We need our own shore power inlet for campers and caravans: the recessed male socket in the outer wall that takes the campsite lead, 230 V and 16 A. The converters we sell to want one that goes in fast and doesn't let the lead drop out when somebody trips over it. Plan on 40,000 a year, with parts and assembly under €7.

It has to take the usual blue campsite coupler (IEC 60309-2, 16 A, 2P+E, 6 h), which is pushed on with its hinged lid open. Those lids are round, 50 to 55 mm across. People shove with up to 150 N, and the lead must hold against a 150 N pull. Letting go should be a one-hand job at 30 N or less, and whatever the user works must survive a careless 100 N. It lives in rain and road spray: IP44 with a coupler in or the outer flap shut. The flap and a trim ring are a separate project, so give them somewhere to fix. The front should be black, apart from what the standard wants coloured.

Converters cut a 100 mm hole. A notch in its edge is fine if we cover it. Keep the front within 150 mm across, no more than 25 mm out from the wall's outer face and no more than 90 mm behind it; the cable's bend has its own room. The vehicle's cable has three cores of 1 to 2.5 mm² and a sheath of 6.3 to 14 mm. It gets wired with an ordinary screwdriver, must hold an 80 N tug, and the fitter should see what he's clamping. He should also be able to open it again later without undoing the cable. Stay under 300 g, as the skins are thin.

**Design reasoning**

**What the lead, the rain and the fitter ask**

The standard fixes the plug face, and the wall fixes a 100 mm circle. The rest is room for the coupler's open lid, a way to hold it, and a dry terminal space. The load cases are:
- plugging, 150 N inward, or 50 N on each of three pins
- a pull on the lead, 150 N outward, through the lid's hook
- 100 N down on the release
- 80 N on the vehicle's cable.

**Fitting a lid and a plug into one round hole**

1. **The shroud sits 16.5 mm below centre.** The open lid lies above the shroud and reaches far behind its floor. The terminals and the cable's grip need about 30 mm above the shroud's axis before the lid's pocket can start. With the shroud central, a 55 mm lid would have √(47.2² − 27.5²) − 30 = 8 mm of height at its edges, hardly more than a catch. Moved down, it has about 25 mm.

2. **The shroud stands 13 mm out of the flange.** Its floor is 24 mm behind the flange's face. The flange and squeezed foam take 6.5 mm, so the inlet stands 19.5 mm out of the wall and goes 80.5 mm in. A flush shroud would push everything back by 13 mm, to 93.5 mm, which breaks the limit.

3. **Cup and shroud are separate mouldings.** One moulding would save a part and a seal, but the whole front would be blue. It would also tie the standard's tight sizes to the largest tool. The shroud's 52 mm collar sits on the cup's floor, and two keys set its angle.

**Holding the lead, and letting it go**

4. **A fixed tooth holds the lid.** A latch that moves would put the 150 N through its pivot. The tooth's face is 41 mm behind the shroud's floor, for a lid hook 41.5 to 43 mm ahead of the coupler's face. The lid rides up the ramp and drops 4.4 mm. The tooth is a small part of its own, so a wrong distance costs one small tool. Its two screws enter blind bosses, and the pocket stays closed.

5. **A lever lifts the lid.** The tooth's face is 65 mm behind the flange's face, too deep for fingers. The lever's pad is beside the shroud. A 13° swing moves the pad's tip by 2 × 34.5 × sin 6.5° = 7.8 mm and raises a flat finger about 10 mm at the tooth, over 5 mm above its top. The finger runs from 19.5 mm before the face to 6.5 mm behind it, so it carries the rim until that is past the tooth.

6. **The arm is sized by the careless push.** 100 N at the pad's tip gives 100 × 34.5 / 50.5 = 68 N where the arm meets its stop. Halfway along, the arm is 4 × 6.1 mm: 68 × 25.5 / (4 × 6.1² / 6) = 70 MPa. Glass-filled PA6 carries about 100 MPa when moist; unfilled PA6 would not do. A stainless spring, 10.5 mm free and 8.5 mm fitted, returns the lever.

**From coupler to cable**

7. **Each pin and its terminal are one piece of brass.** There is no joint between them to heat up. A 5 mm live pin carries 16 / 19.6 = 0.8 A/mm². Behind the floor the pin becomes a barrel with a 3.2 mm wire bore and an M3 screw across it; earth has two screws. The barrels are at least 6.4 mm apart. No tip stands out of the shroud, and earth leads by 0.3 mm.

8. **The pins are pressed in, not moulded in.** Loading three inserts in every moulding cycle works against the cost aim. Each neck has 0.08 mm of interference and closes its hole. The barrel's shoulder takes pulling. Its end bears on the retainer when the plug goes in: 50 N on a ring 4.3 to 7.9 mm across, 35 mm², is 1.4 MPa.

9. **The retainer also carries the cord grip.** It clamps the shroud to the cup's floor with three screws, and its saddle holds the cable with a screwed arch. The arch shuts to 4.5 mm and opens to 14.5 mm with 8 mm of each 25 mm screw still in. The grip is in plain sight until the cover goes on. Later the cover slides back along the cable while the grip stays shut.

**Keeping water out of the wall**

10. **Foam seals the two flat joints.** A ring under the collar is squeezed from 3 to 2 mm, and so is the gasket behind the flange. The cup's lower side and the pocket's floor fall outward by 0.6°. A blind rubber grommet, pierced smaller than the cable, closes the cover's cable hole.

11. **The flange is hollow and ribbed.** This saves mass and keeps the walls near 2 mm. The wall screws are on a 119 mm circle, 9.5 mm outside the hole's edge. Six barbed tabs take the trim ring. The flap's hinge has a pocket at the top, which needs a notch 38 mm wide and 12.5 mm high.

**Making 40,000 a year**

- Cup, shroud, retainer and cover: injection moulded in flame-retardant PA6, since they surround live metal. Only the cup (barbs, pivot hole) and the retainer (saddle) need slides.
- Clamp: moulded in glass-filled flame-retardant PA6. Lever and catch: glass-filled PA6. All three have open-and-shut moulds, and the lever is moulded on its side.
- Pins: turned from free-cutting brass bar, cross-drilled and tapped.
- Pivot: cold headed in stainless steel, with a rolled knurl.
- Gasket and collar seal: cut from 3 mm closed-cell foam with steel-rule dies.
- Spring: coiled stainless wire.
- Bought: the grommet, four M3×8 terminal screws with domed tips, five 2.9×9.5 tapping screws (stainless at the catch), two 3.5×13 and two 3.5×25.

**Order of assembly**

1. Screw the catch into the cup's pocket.
2. Fit spring and lever, then press the pivot in from the side.
3. Press the pins into the shroud from behind and lay the foam ring in its groove.
4. Put the shroud on the cup's floor and screw the retainer on from behind.
5. Run in the terminal screws and fit the clamp.
6. Gauge the pins and test the insulation.
7. Put the grommet in the cover and screw the cover on.
8. Push the gasket over the body, where it grips until the wall pushes it home.

**Check against the brief**

- Going in fast: not shown. The fitter cuts a notch and drives twelve screws, so a trial fitting must be timed.
- Coupler fit: to be gauged. Draft takes the shroud from 43.5 mm at its root to 42.9 mm at its mouth. Try lids of 50 to 55 mm.
- 150 N plugging: low bearing stress at the pins; the screwed joint is to be tested.
- 150 N pull: to be tested. The catch's shank sees 150 / (4 × 3.1) = 12 MPa in tension, but bending could add about 95 MPa if the ramp doesn't bear on the floor. Those 107 MPa would exceed the 100 MPa of moist glass-filled PA6. The ramp is drawn resting on the floor, so the test must show that it bears there; if it doesn't, the shank must be widened.
- One-hand release at 30 N or less: to be tested with real lids.
- 100 N on the lever: 70 MPa in the arm; the whole path is to be tested.
- 100 mm hole: met, with a 99 mm body and the notch.
- Front within 150 mm: met, 136 mm over the gasket.
- 25 mm out, 90 mm in: met, 19.5 and 80.5 mm.
- Cores of 1 to 2.5 mm²: met, as they fit the 3.2 mm bore and the screw reaches its far side.
- Cable of 6.3 to 14 mm: met. The 80 N tug is to be tested.
- Ordinary screwdriver, grip in sight, reopening with the cable clamped: met.
- Black front: met, but for a 1 mm grey edge of gasket that the trim ring must cover.
- Places for flap and trim ring: met.
- IP44: to be tested, with a coupler in or the flap shut.
- 300 g: estimated at 260 g, to be weighed.
- €7: not costed; parts and assembly must be priced before the moulds are ordered. Pressed one-piece pins, die-cut foam, mostly open-and-shut moulds and standard screws serve it.

Weak spots:
- The notch's top must follow a 62.5 mm radius, which leaves 4.4 mm of pressed foam above it. A square-cornered notch reaches 65.3 mm and leaves 1.6 mm, so the fitter needs a template.
- The pivot's hole opens behind the wall, and only the pressed knurl closes it. If water gets past in the IP44 test, the pivot's head needs a sealing ring or sealant.
- The tooth's distance must be checked on the standard's sheet before tooling.

design.py (build123d, millimetres) builds the pieces and their assembly, and ends with product, the parts list, where each made piece names the folder of its shop programs. Its other words: bodies: what moves as one, the first standing still; joins: how the copies of a body hold; joints: a tree, each at 0 in the pose drawn; flexible: thin and springy; stops: copies that meet at the end of a range; springs: their two ends; order: each copy with the way it comes from, and how far; show: about six seconds of the product at work; stands: false if it is held, hung or bolted down; mounted: what a wall, door or bench holds; comes_out: pulls right out; seat: steadied by a rider; yearly: how many are made in a year; spec: the ratings, loads, sizes and flows of such a product; tools: tool points with their payload.

FILE: design.py
"""Round recessed CEE shore power inlet, 16 A, 230 V, 2P+E."""
from math import radians, sin, tan

from build123d import *


# The inlet's frame: z points out of the wall, y up, and z = 0 is the face of the flange.
WALL, DRAFT, CORNER_R = 2, 0.6, 0.8
SLOPE = tan(radians(DRAFT))
PILOT, CLEAR, BOSS_D = 2.3, 3.3, 6.2  # for the maker's 2.9 tapping screws
BIG_PILOT, BIG_CLEAR, BIG_BOSS_D = 2.8, 3.9, 7.6  # for the fitter's 3.5 screws, the least that IEC 60309-1 allows in plastic

# Flange
FLANGE_R, FACE_R, BEVEL_Z, FLANGE_BACK = 67, 65, -3, -4.5
MOUTH_R, RIM_R, RIM_H, FLARE_Z = 49.5, 54, 1.2, -2.5
RING_RIB_R, RIB = 58, 1.2
RIB_ANGLES = (-70, -10, 20, 68, 112, 160, 190, 250)
HOLE_CIRCLE, HOLE_D, SINK_D = 119, 3.9, 9  # for 3.5 countersunk wall screws
HOLE_ANGLES = (-35, 45, 135, 215)
TAB_R, TAB_H, BARB_R, BARB_Z = 51.6, 5.5, 56.3, 2.2  # clips for the trim ring
TABS = [(6, 16, 6), (61.5, 19, 58), (-48, 24, -50)]  # on the right: middle, span, middle of the barb
TABS += [(180 - middle, span, 180 - barb) for middle, span, barb in TABS]
BARB_SPAN, LAND_SPAN = 9, 11
LIP_R, LIP_H, LIP_SPAN = 52, 8.5, 30

# Seat of the outer flap's hinge
HINGE_W, HINGE_FLOOR, HINGE_BACK = 33.2, 49.2, -17.5
HINGE_R, HINGE_KNEE_R, HINGE_BACK_R, SEAL_LAND_SPAN = 63.7, 60, 58.5, 42  # its roof at the flange's face, at the flange's back and at its end
CHEEK_T, CHEEK_H, CHEEK_TOP, AXLE_Y, AXLE_D = 2.4, 6.3, 61.7, 55.5, 3.8
TONGUE_W, TONGUE_T, TONGUE_Y, TONGUE_TIP = 19, 2.6, 54.4, 3.8

# Body
BODY_R = 49.5  # passes the 100 wall hole, which takes a notch 38 wide and 12.5 high at the top for the hinge pocket
FLOOR_Z, BACK_Z = -27.5, -87
FLOOR_BACK = FLOOR_Z - WALL
SIDE, TOP, SEAM = 43.6, 46.4, 11.5  # flats behind the floor
BOTTOM = -45
EAVE_W, EAVE_TOP, EAVE_TIP, EAVE_LOW = 2.5, 17, 13, 10.8  # the pocket's side rib, which sheds water over the cover's edge
LAP_H, LAP_PLAY = 3, 0.2  # lips inside the cover
COVER_SCREW_R, BOSS_L, WELL_D = 36, 12, 10
COVER_SCREWS = [Rot(0, 0, a) * Pos(COVER_SCREW_R, 0) for a in (-38, 218)]
GROMMET_Y, GROMMET_HOLE, GROMMET_BORE, GROMMET_D, GROMMET_LIP, GROMMET_SKIN = -13, 25, 19, 31, 2, 0.8

# Plug face: IEC 60309-2, 16 A, 2P+E, 6 h
SHROUD_D, SHROUD_BORE, SHROUD_L, KEY_W = 43.5, 37.9, 37, 6
PIN_CIRCLE, LIVE_D, EARTH_D, LIVE_L, EARTH_L = 17.5, 5, 7, 36.5, 36.8
NECK_STEP, NECK_GRIP = 0.3, 0.08  # each pin's neck is pressed into the shroud's floor, and seals it
SHROUD_Y, COLLAR_D, COLLAR_T = -16.5, 52, 3.5
SEAL_IN, SEAL_OUT, SEAL_T, SEAL_ROOM = 20.5, 24.5, 3, 2  # foam ring under the collar, squeezed by a third

# Catch for the coupler's lid, whose hook lies 41.5 or a little more before the coupler's face (IEC 60309-2)
TOOTH_Z = FLOOR_Z + COLLAR_T - 41
TOOTH_L, TOOTH_H, TOOTH_W, SHANK_L, SHANK_H = 27, 7.6, 4, 13.5, 3.1
FORK_T, FORK_H, FORK_W, CATCH_SCREW_X, CATCH_SCREW_H = 3, 7.2, 18, 5.6, 3.4

# Terminals for 1 to 2.5 mm2, measured from the collar's back
SPIGOT_D, SEAT_L, RETAINER_D, SEAT_WALL, END_PLAY = 40, 7.5, 48, 1.7, 0.1
SEAT_PLAY, POCKET_PLAY = 0.25, 0.45  # round a barrel at the mouths; their draft closes in on it and keeps the pin straight
SPIGOT_KEYS = [Rot(0, 0, a) * Pos(SPIGOT_D / 2, 0) for a in (30, 150)]
LIVE_BARREL, EARTH_BARREL = (8.5, 17.5), (9, 23.5)  # diameter, length
LIVE_SCREWS, EARTH_SCREWS = (-13.5,), (-13.5, -19.5)
WIRE_D, WIRE_DEPTH, TERMINAL_M, TERMINAL_L = 3.2, 4, 3, 8  # the bore ends this far past the screws
TERMINAL_TIP_R = 1.2  # a domed tip, which fills the bore and spares the strands
TERMINAL_PITCH, TURNS_OUT, TURNS_IN = 0.5, 7, 5.5  # from open, as delivered, until it is free or meets the empty bore
HEAD_X = TERMINAL_L + WIRE_D / 2 - 0.3
BREAK, LEAD_IN, DRILL_POINT = 0.3, 0.5, WIRE_D / 2 * tan(radians(31))
POLES = [(30, 0, LIVE_D, LIVE_BARREL, LIVE_SCREWS), (150, 180, LIVE_D, LIVE_BARREL, LIVE_SCREWS),
         (270, 270, EARTH_D, EARTH_BARREL, EARTH_SCREWS)]  # place on the pin circle, way of the screws
RETAINER_SCREWS = PolarLocations(16, 3, 90).local_locations

# Cord grip for cables of 6.3 to 14, on a hollow saddle of the retainer; measured from the collar's back
SADDLE_W, SADDLE_END, SADDLE_TOP, BED_Y, BED_T = 31.8, -52.5, SEAM - SHROUD_Y - 0.3, 8, 2.8
CLAMP_Z, CLAMP_PITCH, CLAMP_W, CLAMP_H, CLAMP_EAR, CLAMP_SINK_D = -47.5, 23, 10.4, 9.5, 7, 7.2
ARCH_W, ARCH_ROOF_W, ARCH_H, BITE, BITE_PITCH = 14.6, 6, 5.5, 1, 4.5

# Release lever
LEVER_X, LEVER_W, PAD_L, LEVER_SWING = -36, 9.5, 34.5, 13
PIVOT_X, PIVOT_Y, PIVOT_Z, PIVOT_D, PIVOT_L = -46.5, 9.5, -21.5, 3, 22.3  # from under its head
PIVOT_HEAD_D, PIVOT_HEAD_T, KNURL_D, KNURL_L = 5.5, 1.1, 3.5, 4  # the knurl at its mean diameter
LUG_W, LUG_T, PLAY, STOP_T = 7, 3.2, 0.3, 2.4
ARM_L, ARM_T, ARM_UNDER, ARM_OVER, ARM_END = 50.5, 4, 4.3, 10.7, 7.8
FINGER_NOSE, FINGER_CREST, FINGER_T, FINGER_L = -24, -41, 3, -LEVER_X - TOOTH_W / 2 - 1  # it ends 1 beside the tooth
TAIL_L, SPRING_D, SPRING_WIRE, SPRING_L, SPRING_FREE, PEG_D = 10, 6, 0.7, 8.5, 10.5, 3.8

# Gasket
GASKET_R, GASKET_T, GASKET_HOLE, NOTCH_W, NOTCH_R = 68, 3, 4, 38, HINGE_KNEE_R + WALL
GASKET_GRIP, GASKET_GAP = 0.9, 7  # it sticks on the body here until the wall pushes it home

DOWN = (Align.CENTER, Align.CENTER, Align.MAX)
UP = (Align.CENTER, Align.CENTER, Align.MIN)


def prism(section, z0, z1, angle=DRAFT):
    """The section at z0, narrowing by its draft toward z1."""
    root = Plane((0, 0, z0), z_dir=(0, 0, z1 - z0))
    with BuildPart() as p:
        extrude(section.moved(Pos(0, 0, z0)), abs(z1 - z0), dir=root.z_dir)
        draft([f for f in p.faces() if abs(f.normal_at().Z) < 0.5], root, angle)
    return p.part


def post(d, z0, z1, angle=DRAFT):
    """A round boss or core pin, d across at z0, narrowing toward z1."""
    return turned([(0, z0), (d / 2, z0), (d / 2 - abs(z1 - z0) * tan(radians(angle)), z1), (0, z1)])


def pad(x0, x1, y0, y1, z0, z1, angle=DRAFT):
    """A rectangular rib or core, narrowing from z0 toward z1."""
    with BuildSketch() as s:
        with Locations(((x0 + x1) / 2, (y0 + y1) / 2)):
            Rectangle(abs(x1 - x0), abs(y1 - y0))
    return prism(s.sketch, z0, z1, angle)


def turned(profile, middle=180, span=360):
    """A profile of (r, z) revolved about z."""
    with BuildPart() as p:
        with BuildSketch(Plane.XZ):
            make_face(Wire.make_polygon(profile).edges())
        revolve(axis=Axis.Z, revolution_arc=span)
    return p.part.rotate(Axis.Z, middle - span / 2)


def tab(r, middle, span, high):
    """A piece of ring that stands on the rim."""
    with BuildSketch() as s:
        Circle(RIM_R + 0.2)
        Circle(r, mode=Mode.SUBTRACT)
        Polygon((0, 0), *[Vector(FLANGE_R, 0).rotate(Axis.Z, middle + k * span / 2) for k in (-1, 1)], align=None, mode=Mode.INTERSECT)
    return prism(s.sketch, -1, high, 1)


def body_r(z):
    return BODY_R + (z + WALL) * SLOPE


def pocket_floor(z):
    return SEAM + WALL + (FLOOR_BACK - z) * SLOPE


def rear_body(inset, y0, y1, z0, z1, r=0):
    """The round body with flat sides between y0 and y1, set in by inset, with its rear edges rounded by r."""
    grow = (z0 - FLOOR_BACK) * SLOPE - inset
    body = post(2 * (body_r(z0) - inset), z0, z1) & pad(-SIDE - grow, SIDE + grow, y0 - grow, y1 + grow, z0, z1)
    return body.fillet(r, body.edges().group_by(Axis.Z)[0]) if r else body


def hinge_room(grow, z0):
    """The pocket of the flap's hinge from z0 back, under its sloping roof, grown all round."""
    back = HINGE_BACK - grow
    roof = turned([(0, LIP_H), (HINGE_R + grow, LIP_H), (HINGE_R + grow, -0.3), (HINGE_KNEE_R + grow, FLANGE_BACK),
                   (HINGE_BACK_R + 0.7 * grow, back), (0, back)])
    return roof & pad(-HINGE_W / 2 - grow, HINGE_W / 2 + grow, HINGE_FLOOR - 2 * grow, FLANGE_R, z0, back)


def catch_screws():
    """On the faces of their bosses."""
    return [Pos(x, pocket_floor(TOOTH_Z) + CATCH_SCREW_H, TOOTH_Z - SHANK_L) for x in (-CATCH_SCREW_X, CATCH_SCREW_X)]


def wall_holes():
    return [Vector(HOLE_CIRCLE / 2, 0).rotate(Axis.Z, a) for a in HOLE_ANGLES]


def pivot_hole():
    """Sunk for the pivot's head, tight on its knurl and free on its shank."""
    head, tight, free, end = PIVOT_HEAD_D / 2 + 0.15, KNURL_D / 2 - 0.05, PIVOT_D / 2 + 0.075, PIVOT_L + PLAY
    hole = turned([(0, -10), (head, -10), (head, 0), (tight + BREAK, 0), (tight, BREAK), (tight, KNURL_L + 1), (free, KNURL_L + 1), (free, end), (0, end)])
    return hole.moved(Location((PIVOT_X, PIVOT_Y, PIVOT_Z), (0, 90, 0)))


def make_cup():
    inner_r = body_r(FLOOR_Z) - WALL
    with BuildPart() as p:
        # Flange, hollow and ribbed behind, and the round well
        add(turned([(0, FLOOR_Z), (inner_r, FLOOR_Z), (body_r(FLARE_Z) - WALL, FLARE_Z), (MOUTH_R, RIM_H), (RIM_R - 0.7, RIM_H),
                    (RIM_R, 0), (FACE_R, 0), (FLANGE_R, BEVEL_Z), (FLANGE_R - 0.1, FLANGE_BACK), (FLANGE_R - 1.5, FLANGE_BACK),
                    (FACE_R - 0.7, -WALL), (BODY_R, -WALL), (body_r(FLOOR_BACK), FLOOR_BACK), (0, FLOOR_BACK)]))
        fillet(p.edges().filter_by(GeomType.CIRCLE).filter_by_position(Axis.Z, FLOOR_Z - 0.1, FLOOR_Z + 0.1), 1)
        add(turned([(RING_RIB_R - RIB / 2, -WALL), (RING_RIB_R + RIB / 2, -WALL), (RING_RIB_R + RIB / 2 - 0.1, FLANGE_BACK), (RING_RIB_R - RIB / 2 + 0.1, FLANGE_BACK)]))
        add([pad(BODY_R - 1, FLANGE_R - 1, -RIB / 2, RIB / 2, -WALL, FLANGE_BACK + 0.5).rotate(Axis.Z, a) for a in RIB_ANGLES])
        # Closed pocket for the coupler's lid, with an eave along each side
        add(rear_body(0, SEAM, TOP, FLOOR_BACK, BACK_Z, CORNER_R))
        with BuildSketch() as eaves:
            Polygon((SIDE - WALL, SEAM), (SIDE + LAP_PLAY, SEAM), (SIDE + LAP_PLAY, EAVE_LOW), (SIDE + EAVE_W, EAVE_LOW),
                    (SIDE + EAVE_W, EAVE_TIP), (SIDE - WALL, EAVE_TOP), align=None)
        eave = prism(eaves.sketch, FLOOR_BACK, BACK_Z + CORNER_R)
        add([eave, eave.mirror(Plane.YZ)])
        add(rear_body(WALL, SEAM, TOP, FLOOR_Z + 2, BACK_Z + WALL, CORNER_R), mode=Mode.SUBTRACT)
        # Blind bosses of the catch
        with Locations(*catch_screws()):
            depth = BACK_Z - TOOTH_Z + SHANK_L
            add([post(BOSS_D, depth + 1, 0), pad(-WALL, WALL, -CATCH_SCREW_H - 0.5, 0, depth + 1, 0)])
            add(post(PILOT, 0, depth + 0.7 * WALL), mode=Mode.SUBTRACT)
        # Keyed hole for the shroud, and the lips and bosses that hold the cover
        with Locations((0, SHROUD_Y, FLOOR_Z)):
            Cylinder(SPIGOT_D / 2, WALL, align=DOWN, mode=Mode.SUBTRACT)
            with Locations(*SPIGOT_KEYS):
                Box(3.4, 4, WALL, align=DOWN)
        add(rear_body(WALL + LAP_PLAY, BOTTOM, SEAM + 1, FLOOR_BACK, FLOOR_BACK - LAP_H) - rear_body(WALL + 1.5, BOTTOM, TOP, FLOOR_BACK, FLOOR_BACK - LAP_H))
        lap = pad(SIDE - 2 * WALL - LAP_PLAY, SIDE - WALL - LAP_PLAY, SEAM - LAP_H, SEAM + WALL, FLOOR_BACK, BACK_Z + WALL + 1)
        add([lap, lap.mirror(Plane.YZ)])
        with Locations(*COVER_SCREWS):
            add(post(BIG_BOSS_D, FLOOR_BACK, FLOOR_BACK - BOSS_L))
            add(post(BIG_PILOT, FLOOR_BACK - BOSS_L, FLOOR_BACK), mode=Mode.SUBTRACT)
        # Lugs of the lever, boss of its pivot, rib that stops its arm and peg of its spring
        for x, t in ((LEVER_X - PLAY - LUG_T, LUG_T), (LEVER_X + LEVER_W + PLAY, LUG_T + 0.4)):
            add(pad(x, x + t, PIVOT_Y - LUG_W / 2, PIVOT_Y + LUG_W / 2, FLOOR_Z, PIVOT_Z + LUG_W / 2))
        half = LUG_W / 2 + 0.5
        add(pad(-BODY_R, PIVOT_X + KNURL_L, PIVOT_Y - half, PIVOT_Y + half, FLOOR_Z - 1, PIVOT_Z + half) & post(2 * BODY_R - WALL, 0, FLOOR_BACK))
        add(pivot_hole(), mode=Mode.SUBTRACT)
        tip, root = Vector(0, PIVOT_Y, PIVOT_Z) + Vector(0, ARM_END, -ARM_L).rotate(Axis.X, LEVER_SWING), BACK_Z + 1
        x = LEVER_X + (ARM_T - STOP_T) / 2
        add(pad(x, x + STOP_T, tip.Y - (tip.Z - root) * SLOPE, TOP, root, tip.Z + 6) & rear_body(WALL / 2, SEAM, TOP, FLOOR_BACK, BACK_Z))
        with Locations((LEVER_X, PIVOT_Y - TAIL_L)):
            add(post(PEG_D, FLOOR_Z, FLOOR_Z + 2.5, 5))
        # Clip tabs, with a flat land before each corner barb, and the lower lip
        land = [(RIM_R - 1, -0.5), (FACE_R, -0.5), (FACE_R - 0.1, 0.15), (RIM_R - 1, 0.35)]
        barb = [(RIM_R - 1, BARB_Z), (BARB_R, BARB_Z + 0.1), (BARB_R - 0.1, BARB_Z + 1.2), (RIM_R - 1, TAB_H - 0.5)]
        for middle, span, at in TABS:
            if abs(sin(radians(at))) > 0.5:
                add(turned(land, at, LAND_SPAN))
            add([tab(TAB_R, middle, span, TAB_H), turned(barb, at, BARB_SPAN)])
        add(tab(LIP_R, 270, LIP_SPAN, LIP_H))
        # Hinge pocket with a flat land for the gasket above it, cheeks with the seats of the flap's axle, and the spring tongue
        add(turned([(NOTCH_R - 1, -1), (FACE_R, -1), (FLANGE_R - 1, FLANGE_BACK), (NOTCH_R - 0.9, FLANGE_BACK)], 90, SEAL_LAND_SPAN))
        housing = hinge_room(WALL, -WALL)
        add(housing.fillet(2.5, housing.edges().group_by(Axis.Z)[0]) - post(2 * BODY_R - WALL, 0, FLOOR_Z))
        cheek = pad(HINGE_W / 2 - 1, HINGE_W / 2 + CHEEK_T, MOUTH_R, CHEEK_TOP, -1, CHEEK_H)
        cheek = cheek.chamfer(CHEEK_H - 0.3, None, cheek.edges().group_by(Axis.Z)[-1].sort_by(Axis.Y)[-1:])
        add([cheek, cheek.mirror(Plane.YZ), pad(-HINGE_W / 2, HINGE_W / 2, BODY_R - WALL - 0.2, MOUTH_R + 1, FLARE_Z, RIM_H + 0.3)])
        add(hinge_room(0, LIP_H), mode=Mode.SUBTRACT)
        seat = pad(-HINGE_W / 2 - 1, HINGE_W / 2 + 1, AXLE_Y - AXLE_D / 2, AXLE_Y + AXLE_D / 2, LIP_H, -2)
        add(seat.fillet(1.6, seat.edges().group_by(Axis.Z)[0].filter_by(Axis.X)), mode=Mode.SUBTRACT)
        tongue = pad(-TONGUE_W / 2, TONGUE_W / 2, TONGUE_Y - TONGUE_T / 2, TONGUE_Y + TONGUE_T / 2, HINGE_BACK, TONGUE_TIP)
        add(tongue.chamfer(1.2, None, tongue.edges().group_by(Axis.Z)[-1].sort_by(Axis.Y)[-1:]))
        # Countersunk holes for the wall screws
        with Locations(*wall_holes()):
            add(post(SINK_D, -WALL, FLANGE_BACK, 2))
            CounterSinkHole(HOLE_D / 2, SINK_D / 2, -FLANGE_BACK, 80)
    return p.part


def poles():
    """Each pin's place, turned so that its screws point along x, with its sizes."""
    return [(Location(Vector(PIN_CIRCLE / 2, 0).rotate(Axis.Z, a), way), *sizes) for a, way, *sizes in POLES]


def make_shroud():
    mouth = COLLAR_T + SHROUD_L
    with BuildPart() as p:
        add(post(COLLAR_D, 0, COLLAR_T, 2))
        add(post(SHROUD_D, COLLAR_T, mouth, 0.5))
        fillet(p.edges().filter_by(GeomType.CIRCLE).filter_by_position(Axis.Z, COLLAR_T - 0.1, COLLAR_T + 0.1), 1)
        fillet(p.edges().sort_by(Axis.Z)[-1], 0.4)
        with Locations((0, -SHROUD_D / 2)):
            add(post(KEY_W, COLLAR_T - 1, mouth, 0.5))
            with Locations((0, -0.2)):
                add(post(2, mouth, mouth - 10), mode=Mode.SUBTRACT)
        bore_r = SHROUD_BORE / 2
        add(turned([(0, COLLAR_T), (bore_r, COLLAR_T), (bore_r + 0.4, mouth - 2), (bore_r + 0.9, mouth), (0, mouth)]), mode=Mode.SUBTRACT)
        # Groove of the foam ring, keyed spigot, pin seats and screw bosses behind the collar
        with BuildSketch():
            Circle(SEAL_OUT + PLAY)
            Circle(SEAL_IN + 0.1, mode=Mode.SUBTRACT)
        extrude(amount=SEAL_ROOM, mode=Mode.SUBTRACT)
        with BuildSketch():
            Circle(SPIGOT_D / 2 - 0.2)
            Circle(SPIGOT_D / 2 - 1.7, mode=Mode.SUBTRACT)
            with Locations(*SPIGOT_KEYS):
                Rectangle(5, 4.4, mode=Mode.SUBTRACT)
        extrude(amount=0.2 - WALL)
        for place, d, (barrel_d, _), _ in poles():
            with Locations(place):
                add(post(barrel_d + 2 * SEAT_WALL, 0, -SEAT_L))
                add(post(barrel_d + SEAT_PLAY, -SEAT_L, 0), mode=Mode.SUBTRACT)
                r = d / 2 + NECK_STEP - NECK_GRIP / 2
                add(turned([(0, 0), (r + BREAK, 0), (r, LEAD_IN), (r, COLLAR_T), (0, COLLAR_T)]), mode=Mode.SUBTRACT)
        with Locations(RETAINER_SCREWS):
            add(post(BOSS_D, 0, -SEAT_L))
            add(post(PILOT, -SEAT_L, 1.5), mode=Mode.SUBTRACT)
    return p.part


def make_pin(d, length, barrel, screws):
    barrel_d, barrel_l = barrel
    with BuildPart() as p:
        Cylinder(d / 2, COLLAR_T + length, align=UP)
        fillet(p.edges().sort_by(Axis.Z)[-1], tip_r(d))
        neck = d / 2 + NECK_STEP
        add(turned([(0, 0), (neck, 0), (neck, COLLAR_T - NECK_STEP), (d / 2, COLLAR_T), (0, COLLAR_T)]))
        Cylinder(barrel_d / 2, barrel_l, align=DOWN)
        chamfer(p.edges().sort_by(Axis.Z)[0], BREAK)
        # Wire bore with a lead-in, and the M3 threads across it
        r, end = WIRE_D / 2, screws[0] + WIRE_DEPTH
        add(turned([(0, -barrel_l), (r + LEAD_IN, -barrel_l), (r, LEAD_IN - barrel_l), (r, end), (0, end + DRILL_POINT)]), mode=Mode.SUBTRACT)
        with Locations(*[Location((0, 0, z), (0, 90, 0)) for z in screws]):
            Cylinder(TERMINAL_M / 2, barrel_d, align=UP, mode=Mode.SUBTRACT)
    return p.part


def tip_r(d):
    return d / 2 - 0.5


def make_live_pin():
    return make_pin(LIVE_D, LIVE_L, LIVE_BARREL, LIVE_SCREWS)


def make_earth_pin():
    return make_pin(EARTH_D, EARTH_L, EARTH_BARREL, EARTH_SCREWS)


def retainer_room():
    """The inside of the skirt and of the saddle's two legs, and for each barrel a pocket with a slot for its screws."""
    with BuildPart() as p:
        add(post(RETAINER_D - 2 * WALL, -WALL, -SEAT_L, 1))
        fillet(p.edges().sort_by(Axis.Z)[0], CORNER_R)
        x, y0, y1 = SADDLE_W / 2 - WALL, BED_Y + BED_T, SADDLE_TOP - WALL
        leg = pad(ARCH_W / 2 + WALL, x, y0, y1, -WALL, CLAMP_Z + BIG_BOSS_D / 2)
        add([pad(-x, x, y0, y1, -WALL, -SEAT_L), leg, leg.mirror(Plane.YZ)])
        for place, _, (barrel_d, barrel_l), screws in poles():
            with Locations(place):
                add(post(barrel_d + POCKET_PLAY, -SEAT_L, -barrel_l - END_PLAY, 0.5))
                add(pad(0, barrel_d / 2 + SEAT_WALL + 1, -1.9, 1.9, -SEAT_L, screws[-1] - 1.9))
    return p.part


def clamp_place():
    """On the saddle's bed, with z pointing down from it."""
    return Location((0, BED_Y - (CLAMP_Z + WALL) * SLOPE, CLAMP_Z), (90 + DRAFT, 0, 0))


def bed_cuts():
    """The pilots of the clamp's screws, and the grooves that the sheath is pressed into."""
    with BuildPart() as p:
        with GridLocations(CLAMP_PITCH, 0, 2, 1):
            add(post(BIG_PILOT, 0, BED_Y - SADDLE_TOP))
        with GridLocations(0, BITE_PITCH, 1, 2):
            add(pad(-ARCH_W / 2, ARCH_W / 2, -1.2, 1.2, 0, -0.7, 30))
    return p.part.moved(clamp_place())


def make_retainer():
    back = -SEAT_L - WALL
    with BuildPart() as p:
        add(post(RETAINER_D, -WALL, back, 1))
        fillet(p.edges().sort_by(Axis.Z)[0], WALL)
        # The cord grip's saddle; the upper screw is driven through its middle
        saddle = pad(-SADDLE_W / 2, SADDLE_W / 2, BED_Y, SADDLE_TOP, -WALL, SADDLE_END)
        add(saddle.fillet(CORNER_R, saddle.edges().group_by(Axis.Z)[0]))
        add([pad(-ARCH_W / 2 - 0.4, ARCH_W / 2 + 0.4, BED_Y + BED_T + 0.5, SADDLE_TOP - WALL - 0.5, SADDLE_END, back), bed_cuts()], mode=Mode.SUBTRACT)
        for place, _, (barrel_d, barrel_l), _ in poles():
            with Locations(place):
                end = -barrel_l - END_PLAY - SEAT_WALL
                add(post(barrel_d + 2 * SEAT_WALL, back, end))
                add(post(WIRE_D + 2, end, -barrel_l, 15), mode=Mode.SUBTRACT)  # wire entry
        add(retainer_room(), mode=Mode.SUBTRACT)
        with Locations(Pos(0, 0, -SEAT_L)), Locations(RETAINER_SCREWS):
            Cylinder(CLEAR / 2, WALL, align=DOWN, mode=Mode.SUBTRACT)
    return p.part


def make_clamp():
    with BuildPart() as p:
        with BuildSketch(mode=Mode.PRIVATE) as bar:
            SlotCenterToCenter(CLAMP_PITCH, CLAMP_W)
        add(prism(bar.sketch, CLAMP_H, 0, 1))
        # An arch that centres the cable, with two ribs that bite its sheath
        half = [(ARCH_W / 2 + 0.1, -1), (ARCH_W / 2, 2), (ARCH_ROOF_W / 2, ARCH_H)]
        with BuildSketch(Plane.XZ):
            Polygon(*half, *[(-x, z) for x, z in reversed(half)], align=None)
        extrude(amount=CLAMP_W, both=True, mode=Mode.SUBTRACT)
        with GridLocations(0, BITE_PITCH, 1, 2):
            add(pad(-ARCH_W / 2, ARCH_W / 2, -0.9, 0.9, ARCH_H, ARCH_H - BITE, 25))
        with GridLocations(CLAMP_PITCH, 0, 2, 1):
            add([post(CLAMP_SINK_D, CLAMP_H, CLAMP_EAR), post(BIG_CLEAR + 0.1, 0, CLAMP_EAR)], mode=Mode.SUBTRACT)
    return p.part


def make_catch():
    """A ramped tooth, a low shank behind it, and a fork for each screw. It is drawn from the foot of its face, with x up and y forward."""
    with BuildPart() as p:
        with BuildSketch(mode=Mode.PRIVATE) as side:
            toe = -TOOTH_L * SLOPE
            Polygon((SHANK_L * SLOPE, -SHANK_L), (SHANK_H, -SHANK_L), (SHANK_H, 0), (TOOTH_H, 0), (TOOTH_H, 2), (toe + 0.5, TOOTH_L), (toe, TOOTH_L), align=None)
        add([prism(side.sketch, 0, TOOTH_W / 2), pad(SHANK_L * SLOPE, FORK_H, -SHANK_L, FORK_T - SHANK_L, 0, FORK_W / 2)])
        with BuildSketch(Plane.XZ), Locations((CATCH_SCREW_H, CATCH_SCREW_X + FORK_W / 4)):
            SlotCenterToCenter(FORK_W / 2, CLEAR, 90)
        extrude(amount=SHANK_L, mode=Mode.SUBTRACT, dir=(0, -1, 0))
        mirror(about=Plane.XY)
    return p.part


def make_lever():
    """Drawn about its pivot, from its left face; the sketches' x is up and their y is forward."""
    under, over, tip = ARM_UNDER, ARM_OVER, PAD_L
    with BuildPart() as p:
        with BuildSketch() as side:
            with BuildLine():
                Polyline((8, tip - 9.5), (8, -6), (under, -6), (under, -4.5), (0, -4))
                ThreePointArc((0, -4), (-4, 0), (-2.4, 3.2))
                Line((-2.4, 3.2), (1, 8))
                ThreePointArc((1, 8), (1.8, 21), (-1.5, tip))
                Line((-1.5, tip), (1.5, tip))
                ThreePointArc((1.5, tip), (6, tip - 3.2), (8, tip - 9.5))
            make_face()
            with Locations(*[(7.9, tip - 11 - 4.5 * k) for k in range(3)]):  # grip ribs
                Circle(0.45)
        add(prism(side.sketch, 0, LEVER_W))
        with BuildSketch() as hollow:
            Polygon((2.7, 7), (1.6, 4), (3.7, 0.5), (6.3, -1), (6.3, tip - 9), (4.6, tip - 4.3), (1.4, tip - 3), (3.5, 21), align=None)
        add(prism(hollow.sketch, LEVER_W, WALL), mode=Mode.SUBTRACT)
        # Arm, and the flat finger that lies under the lid's rim and carries it until it is past the tooth
        heel, sole = pocket_floor(PIVOT_Z - ARM_L) - PIVOT_Y, under + 0.3
        with BuildSketch() as arm:
            Polygon((under, -5), (sole, 10 - ARM_L), (heel, -ARM_L), (ARM_END, -ARM_L), (over + 2, -6), (over, 3), (7.5, 14), (7, 14), (7, -5), align=None)
        add(prism(arm.sketch, 0, ARM_T))
        with BuildSketch() as finger:
            Polygon((sole, FINGER_NOSE), (sole + 0.1, 0.5 - ARM_L), (sole + FINGER_T, 0.5 - ARM_L), (sole + FINGER_T, FINGER_CREST), (sole + 1.4, FINGER_NOSE), align=None)
        add(prism(finger.sketch, 0, FINGER_L, 0.5))
        # Tail with the spring's seat
        seat = FLOOR_Z + SPRING_L - PIVOT_Z
        with BuildSketch() as tail:
            Polygon((0, 0), (3.5 - TAIL_L, seat), (-TAIL_L, seat), (-TAIL_L, seat + 2), (2, 9), align=None)
        add(prism(tail.sketch, 0, ARM_T - 0.8))
        with Locations(Location((-TAIL_L, seat, 0), (-90, 0, 0))):
            add([post(SPRING_D + 1, 0, 2, 0), post(PEG_D, 0, -1.8, 5)])
        Cylinder(PIVOT_D / 2 + 0.1, LEVER_W, align=UP, mode=Mode.SUBTRACT)
    return p.part


def cover_room():
    """The inside of the cover, and the room of the pocket above it."""
    return rear_body(WALL, BOTTOM, TOP, FLOOR_BACK, BACK_Z + WALL, CORNER_R) + pad(-BODY_R, BODY_R, SEAM - 0.1, BODY_R, FLOOR_BACK, BACK_Z)


def make_cover():
    inside, seat = BACK_Z + WALL, FLOOR_BACK - BOSS_L
    with BuildPart() as p:
        add(rear_body(0, BOTTOM, TOP, FLOOR_BACK, BACK_Z, CORNER_R))
        add(cover_room(), mode=Mode.SUBTRACT)
        # Screw wells, each tied to the wall by a rib
        with Locations(*COVER_SCREWS):
            add([post(WELL_D + 3, inside, seat), pad(WELL_D / 2, body_r(seat) - WALL / 2 - COVER_SCREW_R, -0.9, 0.9, inside, seat - WALL)])
            add([post(WELL_D, BACK_Z, seat - WALL), post(BIG_CLEAR, seat - WALL, seat, 0)], mode=Mode.SUBTRACT)
        # Sunk seat of the grommet
        with Locations((0, GROMMET_Y, BACK_Z)):
            add(post(GROMMET_D + 4 + 2 * WALL, WALL, GROMMET_LIP + WALL, 20))
            add([post(GROMMET_D + 4, 0, GROMMET_LIP, 20), post(GROMMET_HOLE, 0, GROMMET_LIP + WALL, 0)], mode=Mode.SUBTRACT)
    return p.part


def make_grommet():  # the fitter pierces its skin smaller than the cable, and the skin closes round the sheath
    with BuildPart() as p:
        with Locations((0, 0, GROMMET_LIP / 2), (0, 0, -WALL - GROMMET_LIP / 2)):
            Cylinder(GROMMET_D / 2, GROMMET_LIP)
        fillet(p.edges().filter_by(GeomType.CIRCLE), 0.4 * GROMMET_LIP)
        Cylinder(GROMMET_HOLE / 2, WALL, align=DOWN)
        add(post(GROMMET_BORE, GROMMET_LIP - GROMMET_SKIN, -WALL - GROMMET_LIP, 0), mode=Mode.SUBTRACT)
    return p.part


def make_gasket():
    with BuildPart() as p:
        with BuildSketch():
            Circle(NOTCH_R)  # a deeper notch, so that the foam slides over the hinge pocket
            Rectangle(NOTCH_W, NOTCH_R, align=(Align.CENTER, Align.MIN), mode=Mode.INTERSECT)
            Circle(BODY_R - GASKET_GRIP)
        opening = extrude(amount=GASKET_T, mode=Mode.PRIVATE)
        Cylinder(GASKET_R, GASKET_T, align=UP)
        add(opening, mode=Mode.SUBTRACT)
        with Locations(*wall_holes()):
            Hole(GASKET_HOLE / 2)
    return p.part


def make_collar_seal():
    with BuildPart() as p:
        Cylinder(SEAL_OUT, SEAL_T, align=UP)
        Hole(SEAL_IN)
    return p.part


def make_spring():
    with BuildPart() as p:
        Cylinder(SPRING_D / 2, SPRING_L, align=UP)
        Hole(SPRING_D / 2 - SPRING_WIRE)
    return p.part


def pivot_profile():
    """Head, knurled neck and shank."""
    head, neck, r = PIVOT_HEAD_D / 2, KNURL_D / 2, PIVOT_D / 2
    return [(0, -PIVOT_HEAD_T), (head - BREAK, -PIVOT_HEAD_T), (head, BREAK - PIVOT_HEAD_T), (head, 0), (neck + 0.2, 0), (neck, 0.2),
            (neck, KNURL_L), (r, KNURL_L + LEAD_IN), (r, PIVOT_L - BREAK), (r - BREAK, PIVOT_L), (0, PIVOT_L)]


def make_pivot():
    with BuildPart() as p:
        add(turned(pivot_profile()))
    return p.part


def make_screw(d, length, head_d, head_h, point=0):  # pan head, cross recess, and a point or a domed tip
    with BuildPart() as p:
        Cylinder(d / 2, length - point, align=DOWN)
        if point:
            add(turned([(0, -length), (d / 10, -length), (d / 2, point - length), (0, point - length)]))
        else:
            fillet(p.edges().sort_by(Axis.Z)[0], TERMINAL_TIP_R)
        Cylinder(head_d / 2, head_h, align=UP)
        fillet(p.edges().sort_by(Axis.Z)[-1], 1.1)
        with Locations((0, 0, head_h)), PolarLocations(0, 2, 0, 180):
            Box(d, 0.7, 1.5, align=DOWN, mode=Mode.SUBTRACT)
    return p.part


INLET = Location((0, 0, GASKET_R), (90, 0, 0))
SHROUD = INLET * Pos(0, SHROUD_Y, FLOOR_Z)
LEVER = INLET * Location(Plane((LEVER_X, PIVOT_Y, PIVOT_Z), x_dir=(0, 1, 0), z_dir=(1, 0, 0)))
CATCH = INLET * Location(Plane((0, pocket_floor(TOOTH_Z), TOOTH_Z), x_dir=(0, 1, 0), z_dir=(1, 0, 0)))
CLAMP = SHROUD * clamp_place()
SPRING = INLET * Pos(LEVER_X, PIVOT_Y - TAIL_L, FLOOR_Z)
TERMINALS = [SHROUD * place * Location((HEAD_X, 0, z), (0, 90, 0)) for place, _, _, screws in poles() for z in screws]
FLIP = Rot(180, 0, 0)

if __name__ == "__main__":
    live_pin, terminal_screw = make_live_pin(), make_screw(TERMINAL_M, TERMINAL_L, 5.6, 2.4)
    short_screw, cover_screw, clamp_screw = make_screw(2.9, 9.5, 5.5, 2.4, 2.3), make_screw(3.5, 13, 6.6, 2.9, 2.8), make_screw(3.5, 25, 6.6, 2.9, 2.8)
    pins = [SHROUD * pole[0] for pole in poles()]
    assembly = Compound(children=[
        INLET * make_cup(),  # Cup-1
        INLET * Pos(0, 0, FLANGE_BACK - GASKET_GAP - GASKET_T) * make_gasket(),  # Gasket-1
        SHROUD * make_shroud(),  # Shroud-1
        SHROUD * Pos(0, 0, SEAL_ROOM - SEAL_T) * make_collar_seal(),  # Collar seal-1
        *[place * live_pin for place in pins[:2]],  # Live pin
        pins[2] * make_earth_pin(),  # Earth pin-1
        *[place * terminal_screw for place in TERMINALS],  # Terminal screw
        SHROUD * make_retainer(),  # Pin retainer-1
        *[SHROUD * place * Pos(0, 0, -SEAT_L - WALL) * FLIP * short_screw for place in RETAINER_SCREWS],  # Retainer screw
        CLAMP * make_clamp(),  # Cable clamp-1
        *[CLAMP * Pos(k * CLAMP_PITCH / 2, 0, CLAMP_EAR) * clamp_screw for k in (-1, 1)],  # Clamp screw
        CATCH * make_catch(),  # Catch-1
        *[INLET * place * Pos(0, 0, FORK_T) * short_screw for place in catch_screws()],  # Catch screw
        LEVER * make_lever(),  # Release lever-1
        LEVER * Pos(0, 0, PIVOT_X - LEVER_X) * make_pivot(),  # Pivot pin-1
        SPRING * make_spring(),  # Return spring-1
        INLET * make_cover(),  # Terminal cover-1
        INLET * Pos(0, GROMMET_Y, BACK_Z + GROMMET_LIP) * FLIP * make_grommet(),  # Grommet-1
        *[INLET * place * Pos(0, 0, FLOOR_BACK - BOSS_L - WALL) * FLIP * cover_screw for place in COVER_SCREWS],  # Cover screw
    ])

FRONT, REAR, BELOW, LEFT, RIGHT = [0, -1, 0], [0, 1, 0], [0, 0, -1], [-1, 0, 0], [1, 0, 0]
PINS = ["Live pin-1", "Live pin-2", "Earth pin-1"]
product = {
    "name": "Recessed CEE shore power inlet, 16 A, 230 V, 2P+E",
    "yearly": 40000,
    "pieces": {
        "Cup": {"folder": "cup", "material": "PA6 V0", "finish": "black plastic"},
        "Gasket": {"folder": "gasket", "material": "foam", "finish": "#55585c foam"},  # closed-cell EPDM, as is the collar seal
        "Shroud": {"folder": "shroud", "material": "PA6 V0", "finish": "#4472e0 plastic"},
        "Collar seal": {"folder": "collar_seal", "material": "foam", "finish": "#55585c foam"},
        "Live pin": {"folder": "live_pin", "material": "brass C360", "finish": "brass"},
        "Earth pin": {"folder": "earth_pin", "material": "brass C360", "finish": "brass"},
        "Pin retainer": {"folder": "retainer", "material": "PA6 V0", "finish": "#4472e0 plastic"},
        "Release lever": {"folder": "lever", "material": "PA6-GF30", "finish": "black plastic"},
        "Catch": {"folder": "catch", "material": "PA6-GF30", "finish": "black plastic"},
        "Return spring": {"folder": "spring", "material": "stainless steel 304", "finish": "stainless steel"},
        "Terminal cover": {"folder": "cover", "material": "PA6 V0", "finish": "black plastic"},
        "Cable clamp": {"folder": "clamp", "material": "PA6-GF30 V0", "finish": "black plastic"},
        "Pivot pin": {"folder": "pivot", "material": "stainless steel 304", "finish": "stainless steel"},
        "Grommet": {"bought": "rubber grommet, blind, for a 25 mm hole, 25 x 19, 2 mm panel", "material": "rubber EPDM", "finish": "black rubber", "grams": 3.3, "flexible": True},
        "Terminal screw": {"bought": "terminal screw M3x8, pan head, domed tip", "material": "steel", "finish": "zinc steel", "grams": 0.8,
                           "threads": [{"male": True, "d": TERMINAL_M, "pitch": TERMINAL_PITCH, "from": [0, 0, 0], "to": [0, 0, -TERMINAL_L]}]},
        "Retainer screw": {"bought": "TAPPING 2.9x9.5"},
        "Catch screw": {"bought": "TAPPING 2.9x9.5", "material": "stainless steel 304", "finish": "stainless steel"},
        "Cover screw": {"bought": "TAPPING 3.5x13"},
        "Clamp screw": {"bought": "TAPPING 3.5x25"},
    },
    "bodies": {"inlet": ["Cup-1"], "lever": ["Release lever-1"], "gasket": ["Gasket-1"],
               **{f"screw {k}": [f"Terminal screw-{k}"] for k in (1, 2, 3, 4)}},
    "joins": [["Pivot pin-1", "Cup-1", "press"], *[[pin, "Shroud-1", "press"] for pin in PINS]],  # the pivot by its knurl, the pins by their necks
    "joints": [
        {"name": "release", "type": "hinge", "on": "inlet", "moves": "lever", "at": LEVER.position, "axis": [1, 0, 0], "range": [0, LEVER_SWING]},
        # The gasket's travel ends where it touches the flange, though the wall screws then squeeze it by 1
        {"name": "seat", "type": "slide", "on": "inlet", "moves": "gasket", "at": INLET.position, "axis": FRONT, "range": [BACK_Z - FLANGE_BACK + GASKET_GAP, GASKET_GAP], "comes_out": True},
        *[{"name": f"terminal {k}", "type": "screw", "on": "inlet", "moves": f"screw {k}", "at": place.position, "axis": -place.z_axis.direction,
           "pitch": TERMINAL_PITCH, "range": [-360 * TURNS_OUT, 360 * TURNS_IN], "comes_out": True} for k, place in enumerate(TERMINALS, 1)],
    ],
    "stops": [{"joint": "release", "at": at, "between": ["Release lever-1", "Cup-1"]} for at in (0, LEVER_SWING)]
    + [{"joint": "seat", "at": GASKET_GAP, "between": ["Gasket-1", "Cup-1"]}]
    + [{"joint": f"terminal {k}", "at": 360 * TURNS_IN, "between": [f"Terminal screw-{k}", pin]} for k, pin in enumerate([*PINS, PINS[-1]], 1)],
    "springs": [{"copy": "Return spring-1", "from": ["inlet", SPRING.position], "to": ["lever", (SPRING * Pos(0, 0, SPRING_L)).position]}],
    "order": [
        {"put": ["Cup-1"]},
        {"put": ["Catch-1"], "from": FRONT, "travel": 90},
        {"put": ["Catch screw-1", "Catch screw-2"], "from": FRONT, "travel": 95},
        {"put": ["Return spring-1"], "from": FRONT, "travel": 45},
        {"put": ["Release lever-1"], "from": FRONT, "travel": 85},
        {"put": ["Pivot pin-1"], "from": LEFT, "travel": 45},
        {"group": "shroud", "steps": [{"put": ["Shroud-1"]}, {"put": PINS, "from": REAR, "travel": 50}, {"put": ["Collar seal-1"], "from": REAR, "travel": 30}]},
        {"put": ["@shroud"], "from": FRONT, "travel": 65},
        {"put": ["Pin retainer-1"], "from": REAR, "travel": 60},
        {"put": [f"Retainer screw-{k}" for k in (1, 2, 3)], "from": REAR, "travel": 60},
        {"put": ["Terminal screw-1"], "from": RIGHT, "travel": 10},
        {"put": ["Terminal screw-2"], "from": LEFT, "travel": 10},
        {"put": ["Terminal screw-3", "Terminal screw-4"], "from": BELOW, "travel": 10},
        {"put": ["Cable clamp-1"], "from": BELOW, "travel": 40},
        {"put": ["Clamp screw-1", "Clamp screw-2"], "from": BELOW, "travel": 40},
        {"group": "cover", "steps": [{"put": ["Terminal cover-1"]}, {"put": ["Grommet-1"], "from": REAR, "travel": 10}]},
        {"put": ["@cover"], "from": REAR, "travel": 60},
        {"put": ["Cover screw-1", "Cover screw-2"], "from": REAR, "travel": 60},
        {"put": ["Gasket-1"], "from": REAR, "travel": 85},
    ],
    "show": [{"move": {"seat": GASKET_GAP}, "seconds": 1.2}] + 2 * [{"move": {"release": LEVER_SWING}, "seconds": 1.4}, {"move": {"release": 0}, "seconds": 1}],
    "stands": False,
    "mounted": ["Cup-1"],  # by the fitter's four wall screws
    "spec": {
        # The inlet has no fuse: the 10 kA hold behind the site's breaker
        # IP44 holds with a coupler in, or under the outer flap, which is no piece of this design
        "volts": 230, "amps": 16, "hz": 50, "ka": 10, "watts_lost": 0.5, "ip": 44, "grams": 260, "size": [2 * GASKET_R, 100, 2 * GASKET_R],
        "mates": [["Shroud-1", "CEE 16 3 plug"]],
        "swap": {"pull": FRONT, "grip": "Cup-1", "release": "wall screws", "live": False, "tools": True},
        "loads": [{"joint": "release", "newtons": 100}, {"on": "Shroud-1", "newtons": 150, "way": FRONT}, {"on": "Cable clamp-1", "newtons": 80, "way": REAR},
                  {"on": "Catch-1", "newtons": 150, "way": FRONT, "at": (CATCH * Pos(TOOTH_H - 2, 0)).position},
                  *[{"on": pin, "newtons": 50, "way": REAR} for pin in PINS]],
    },
}
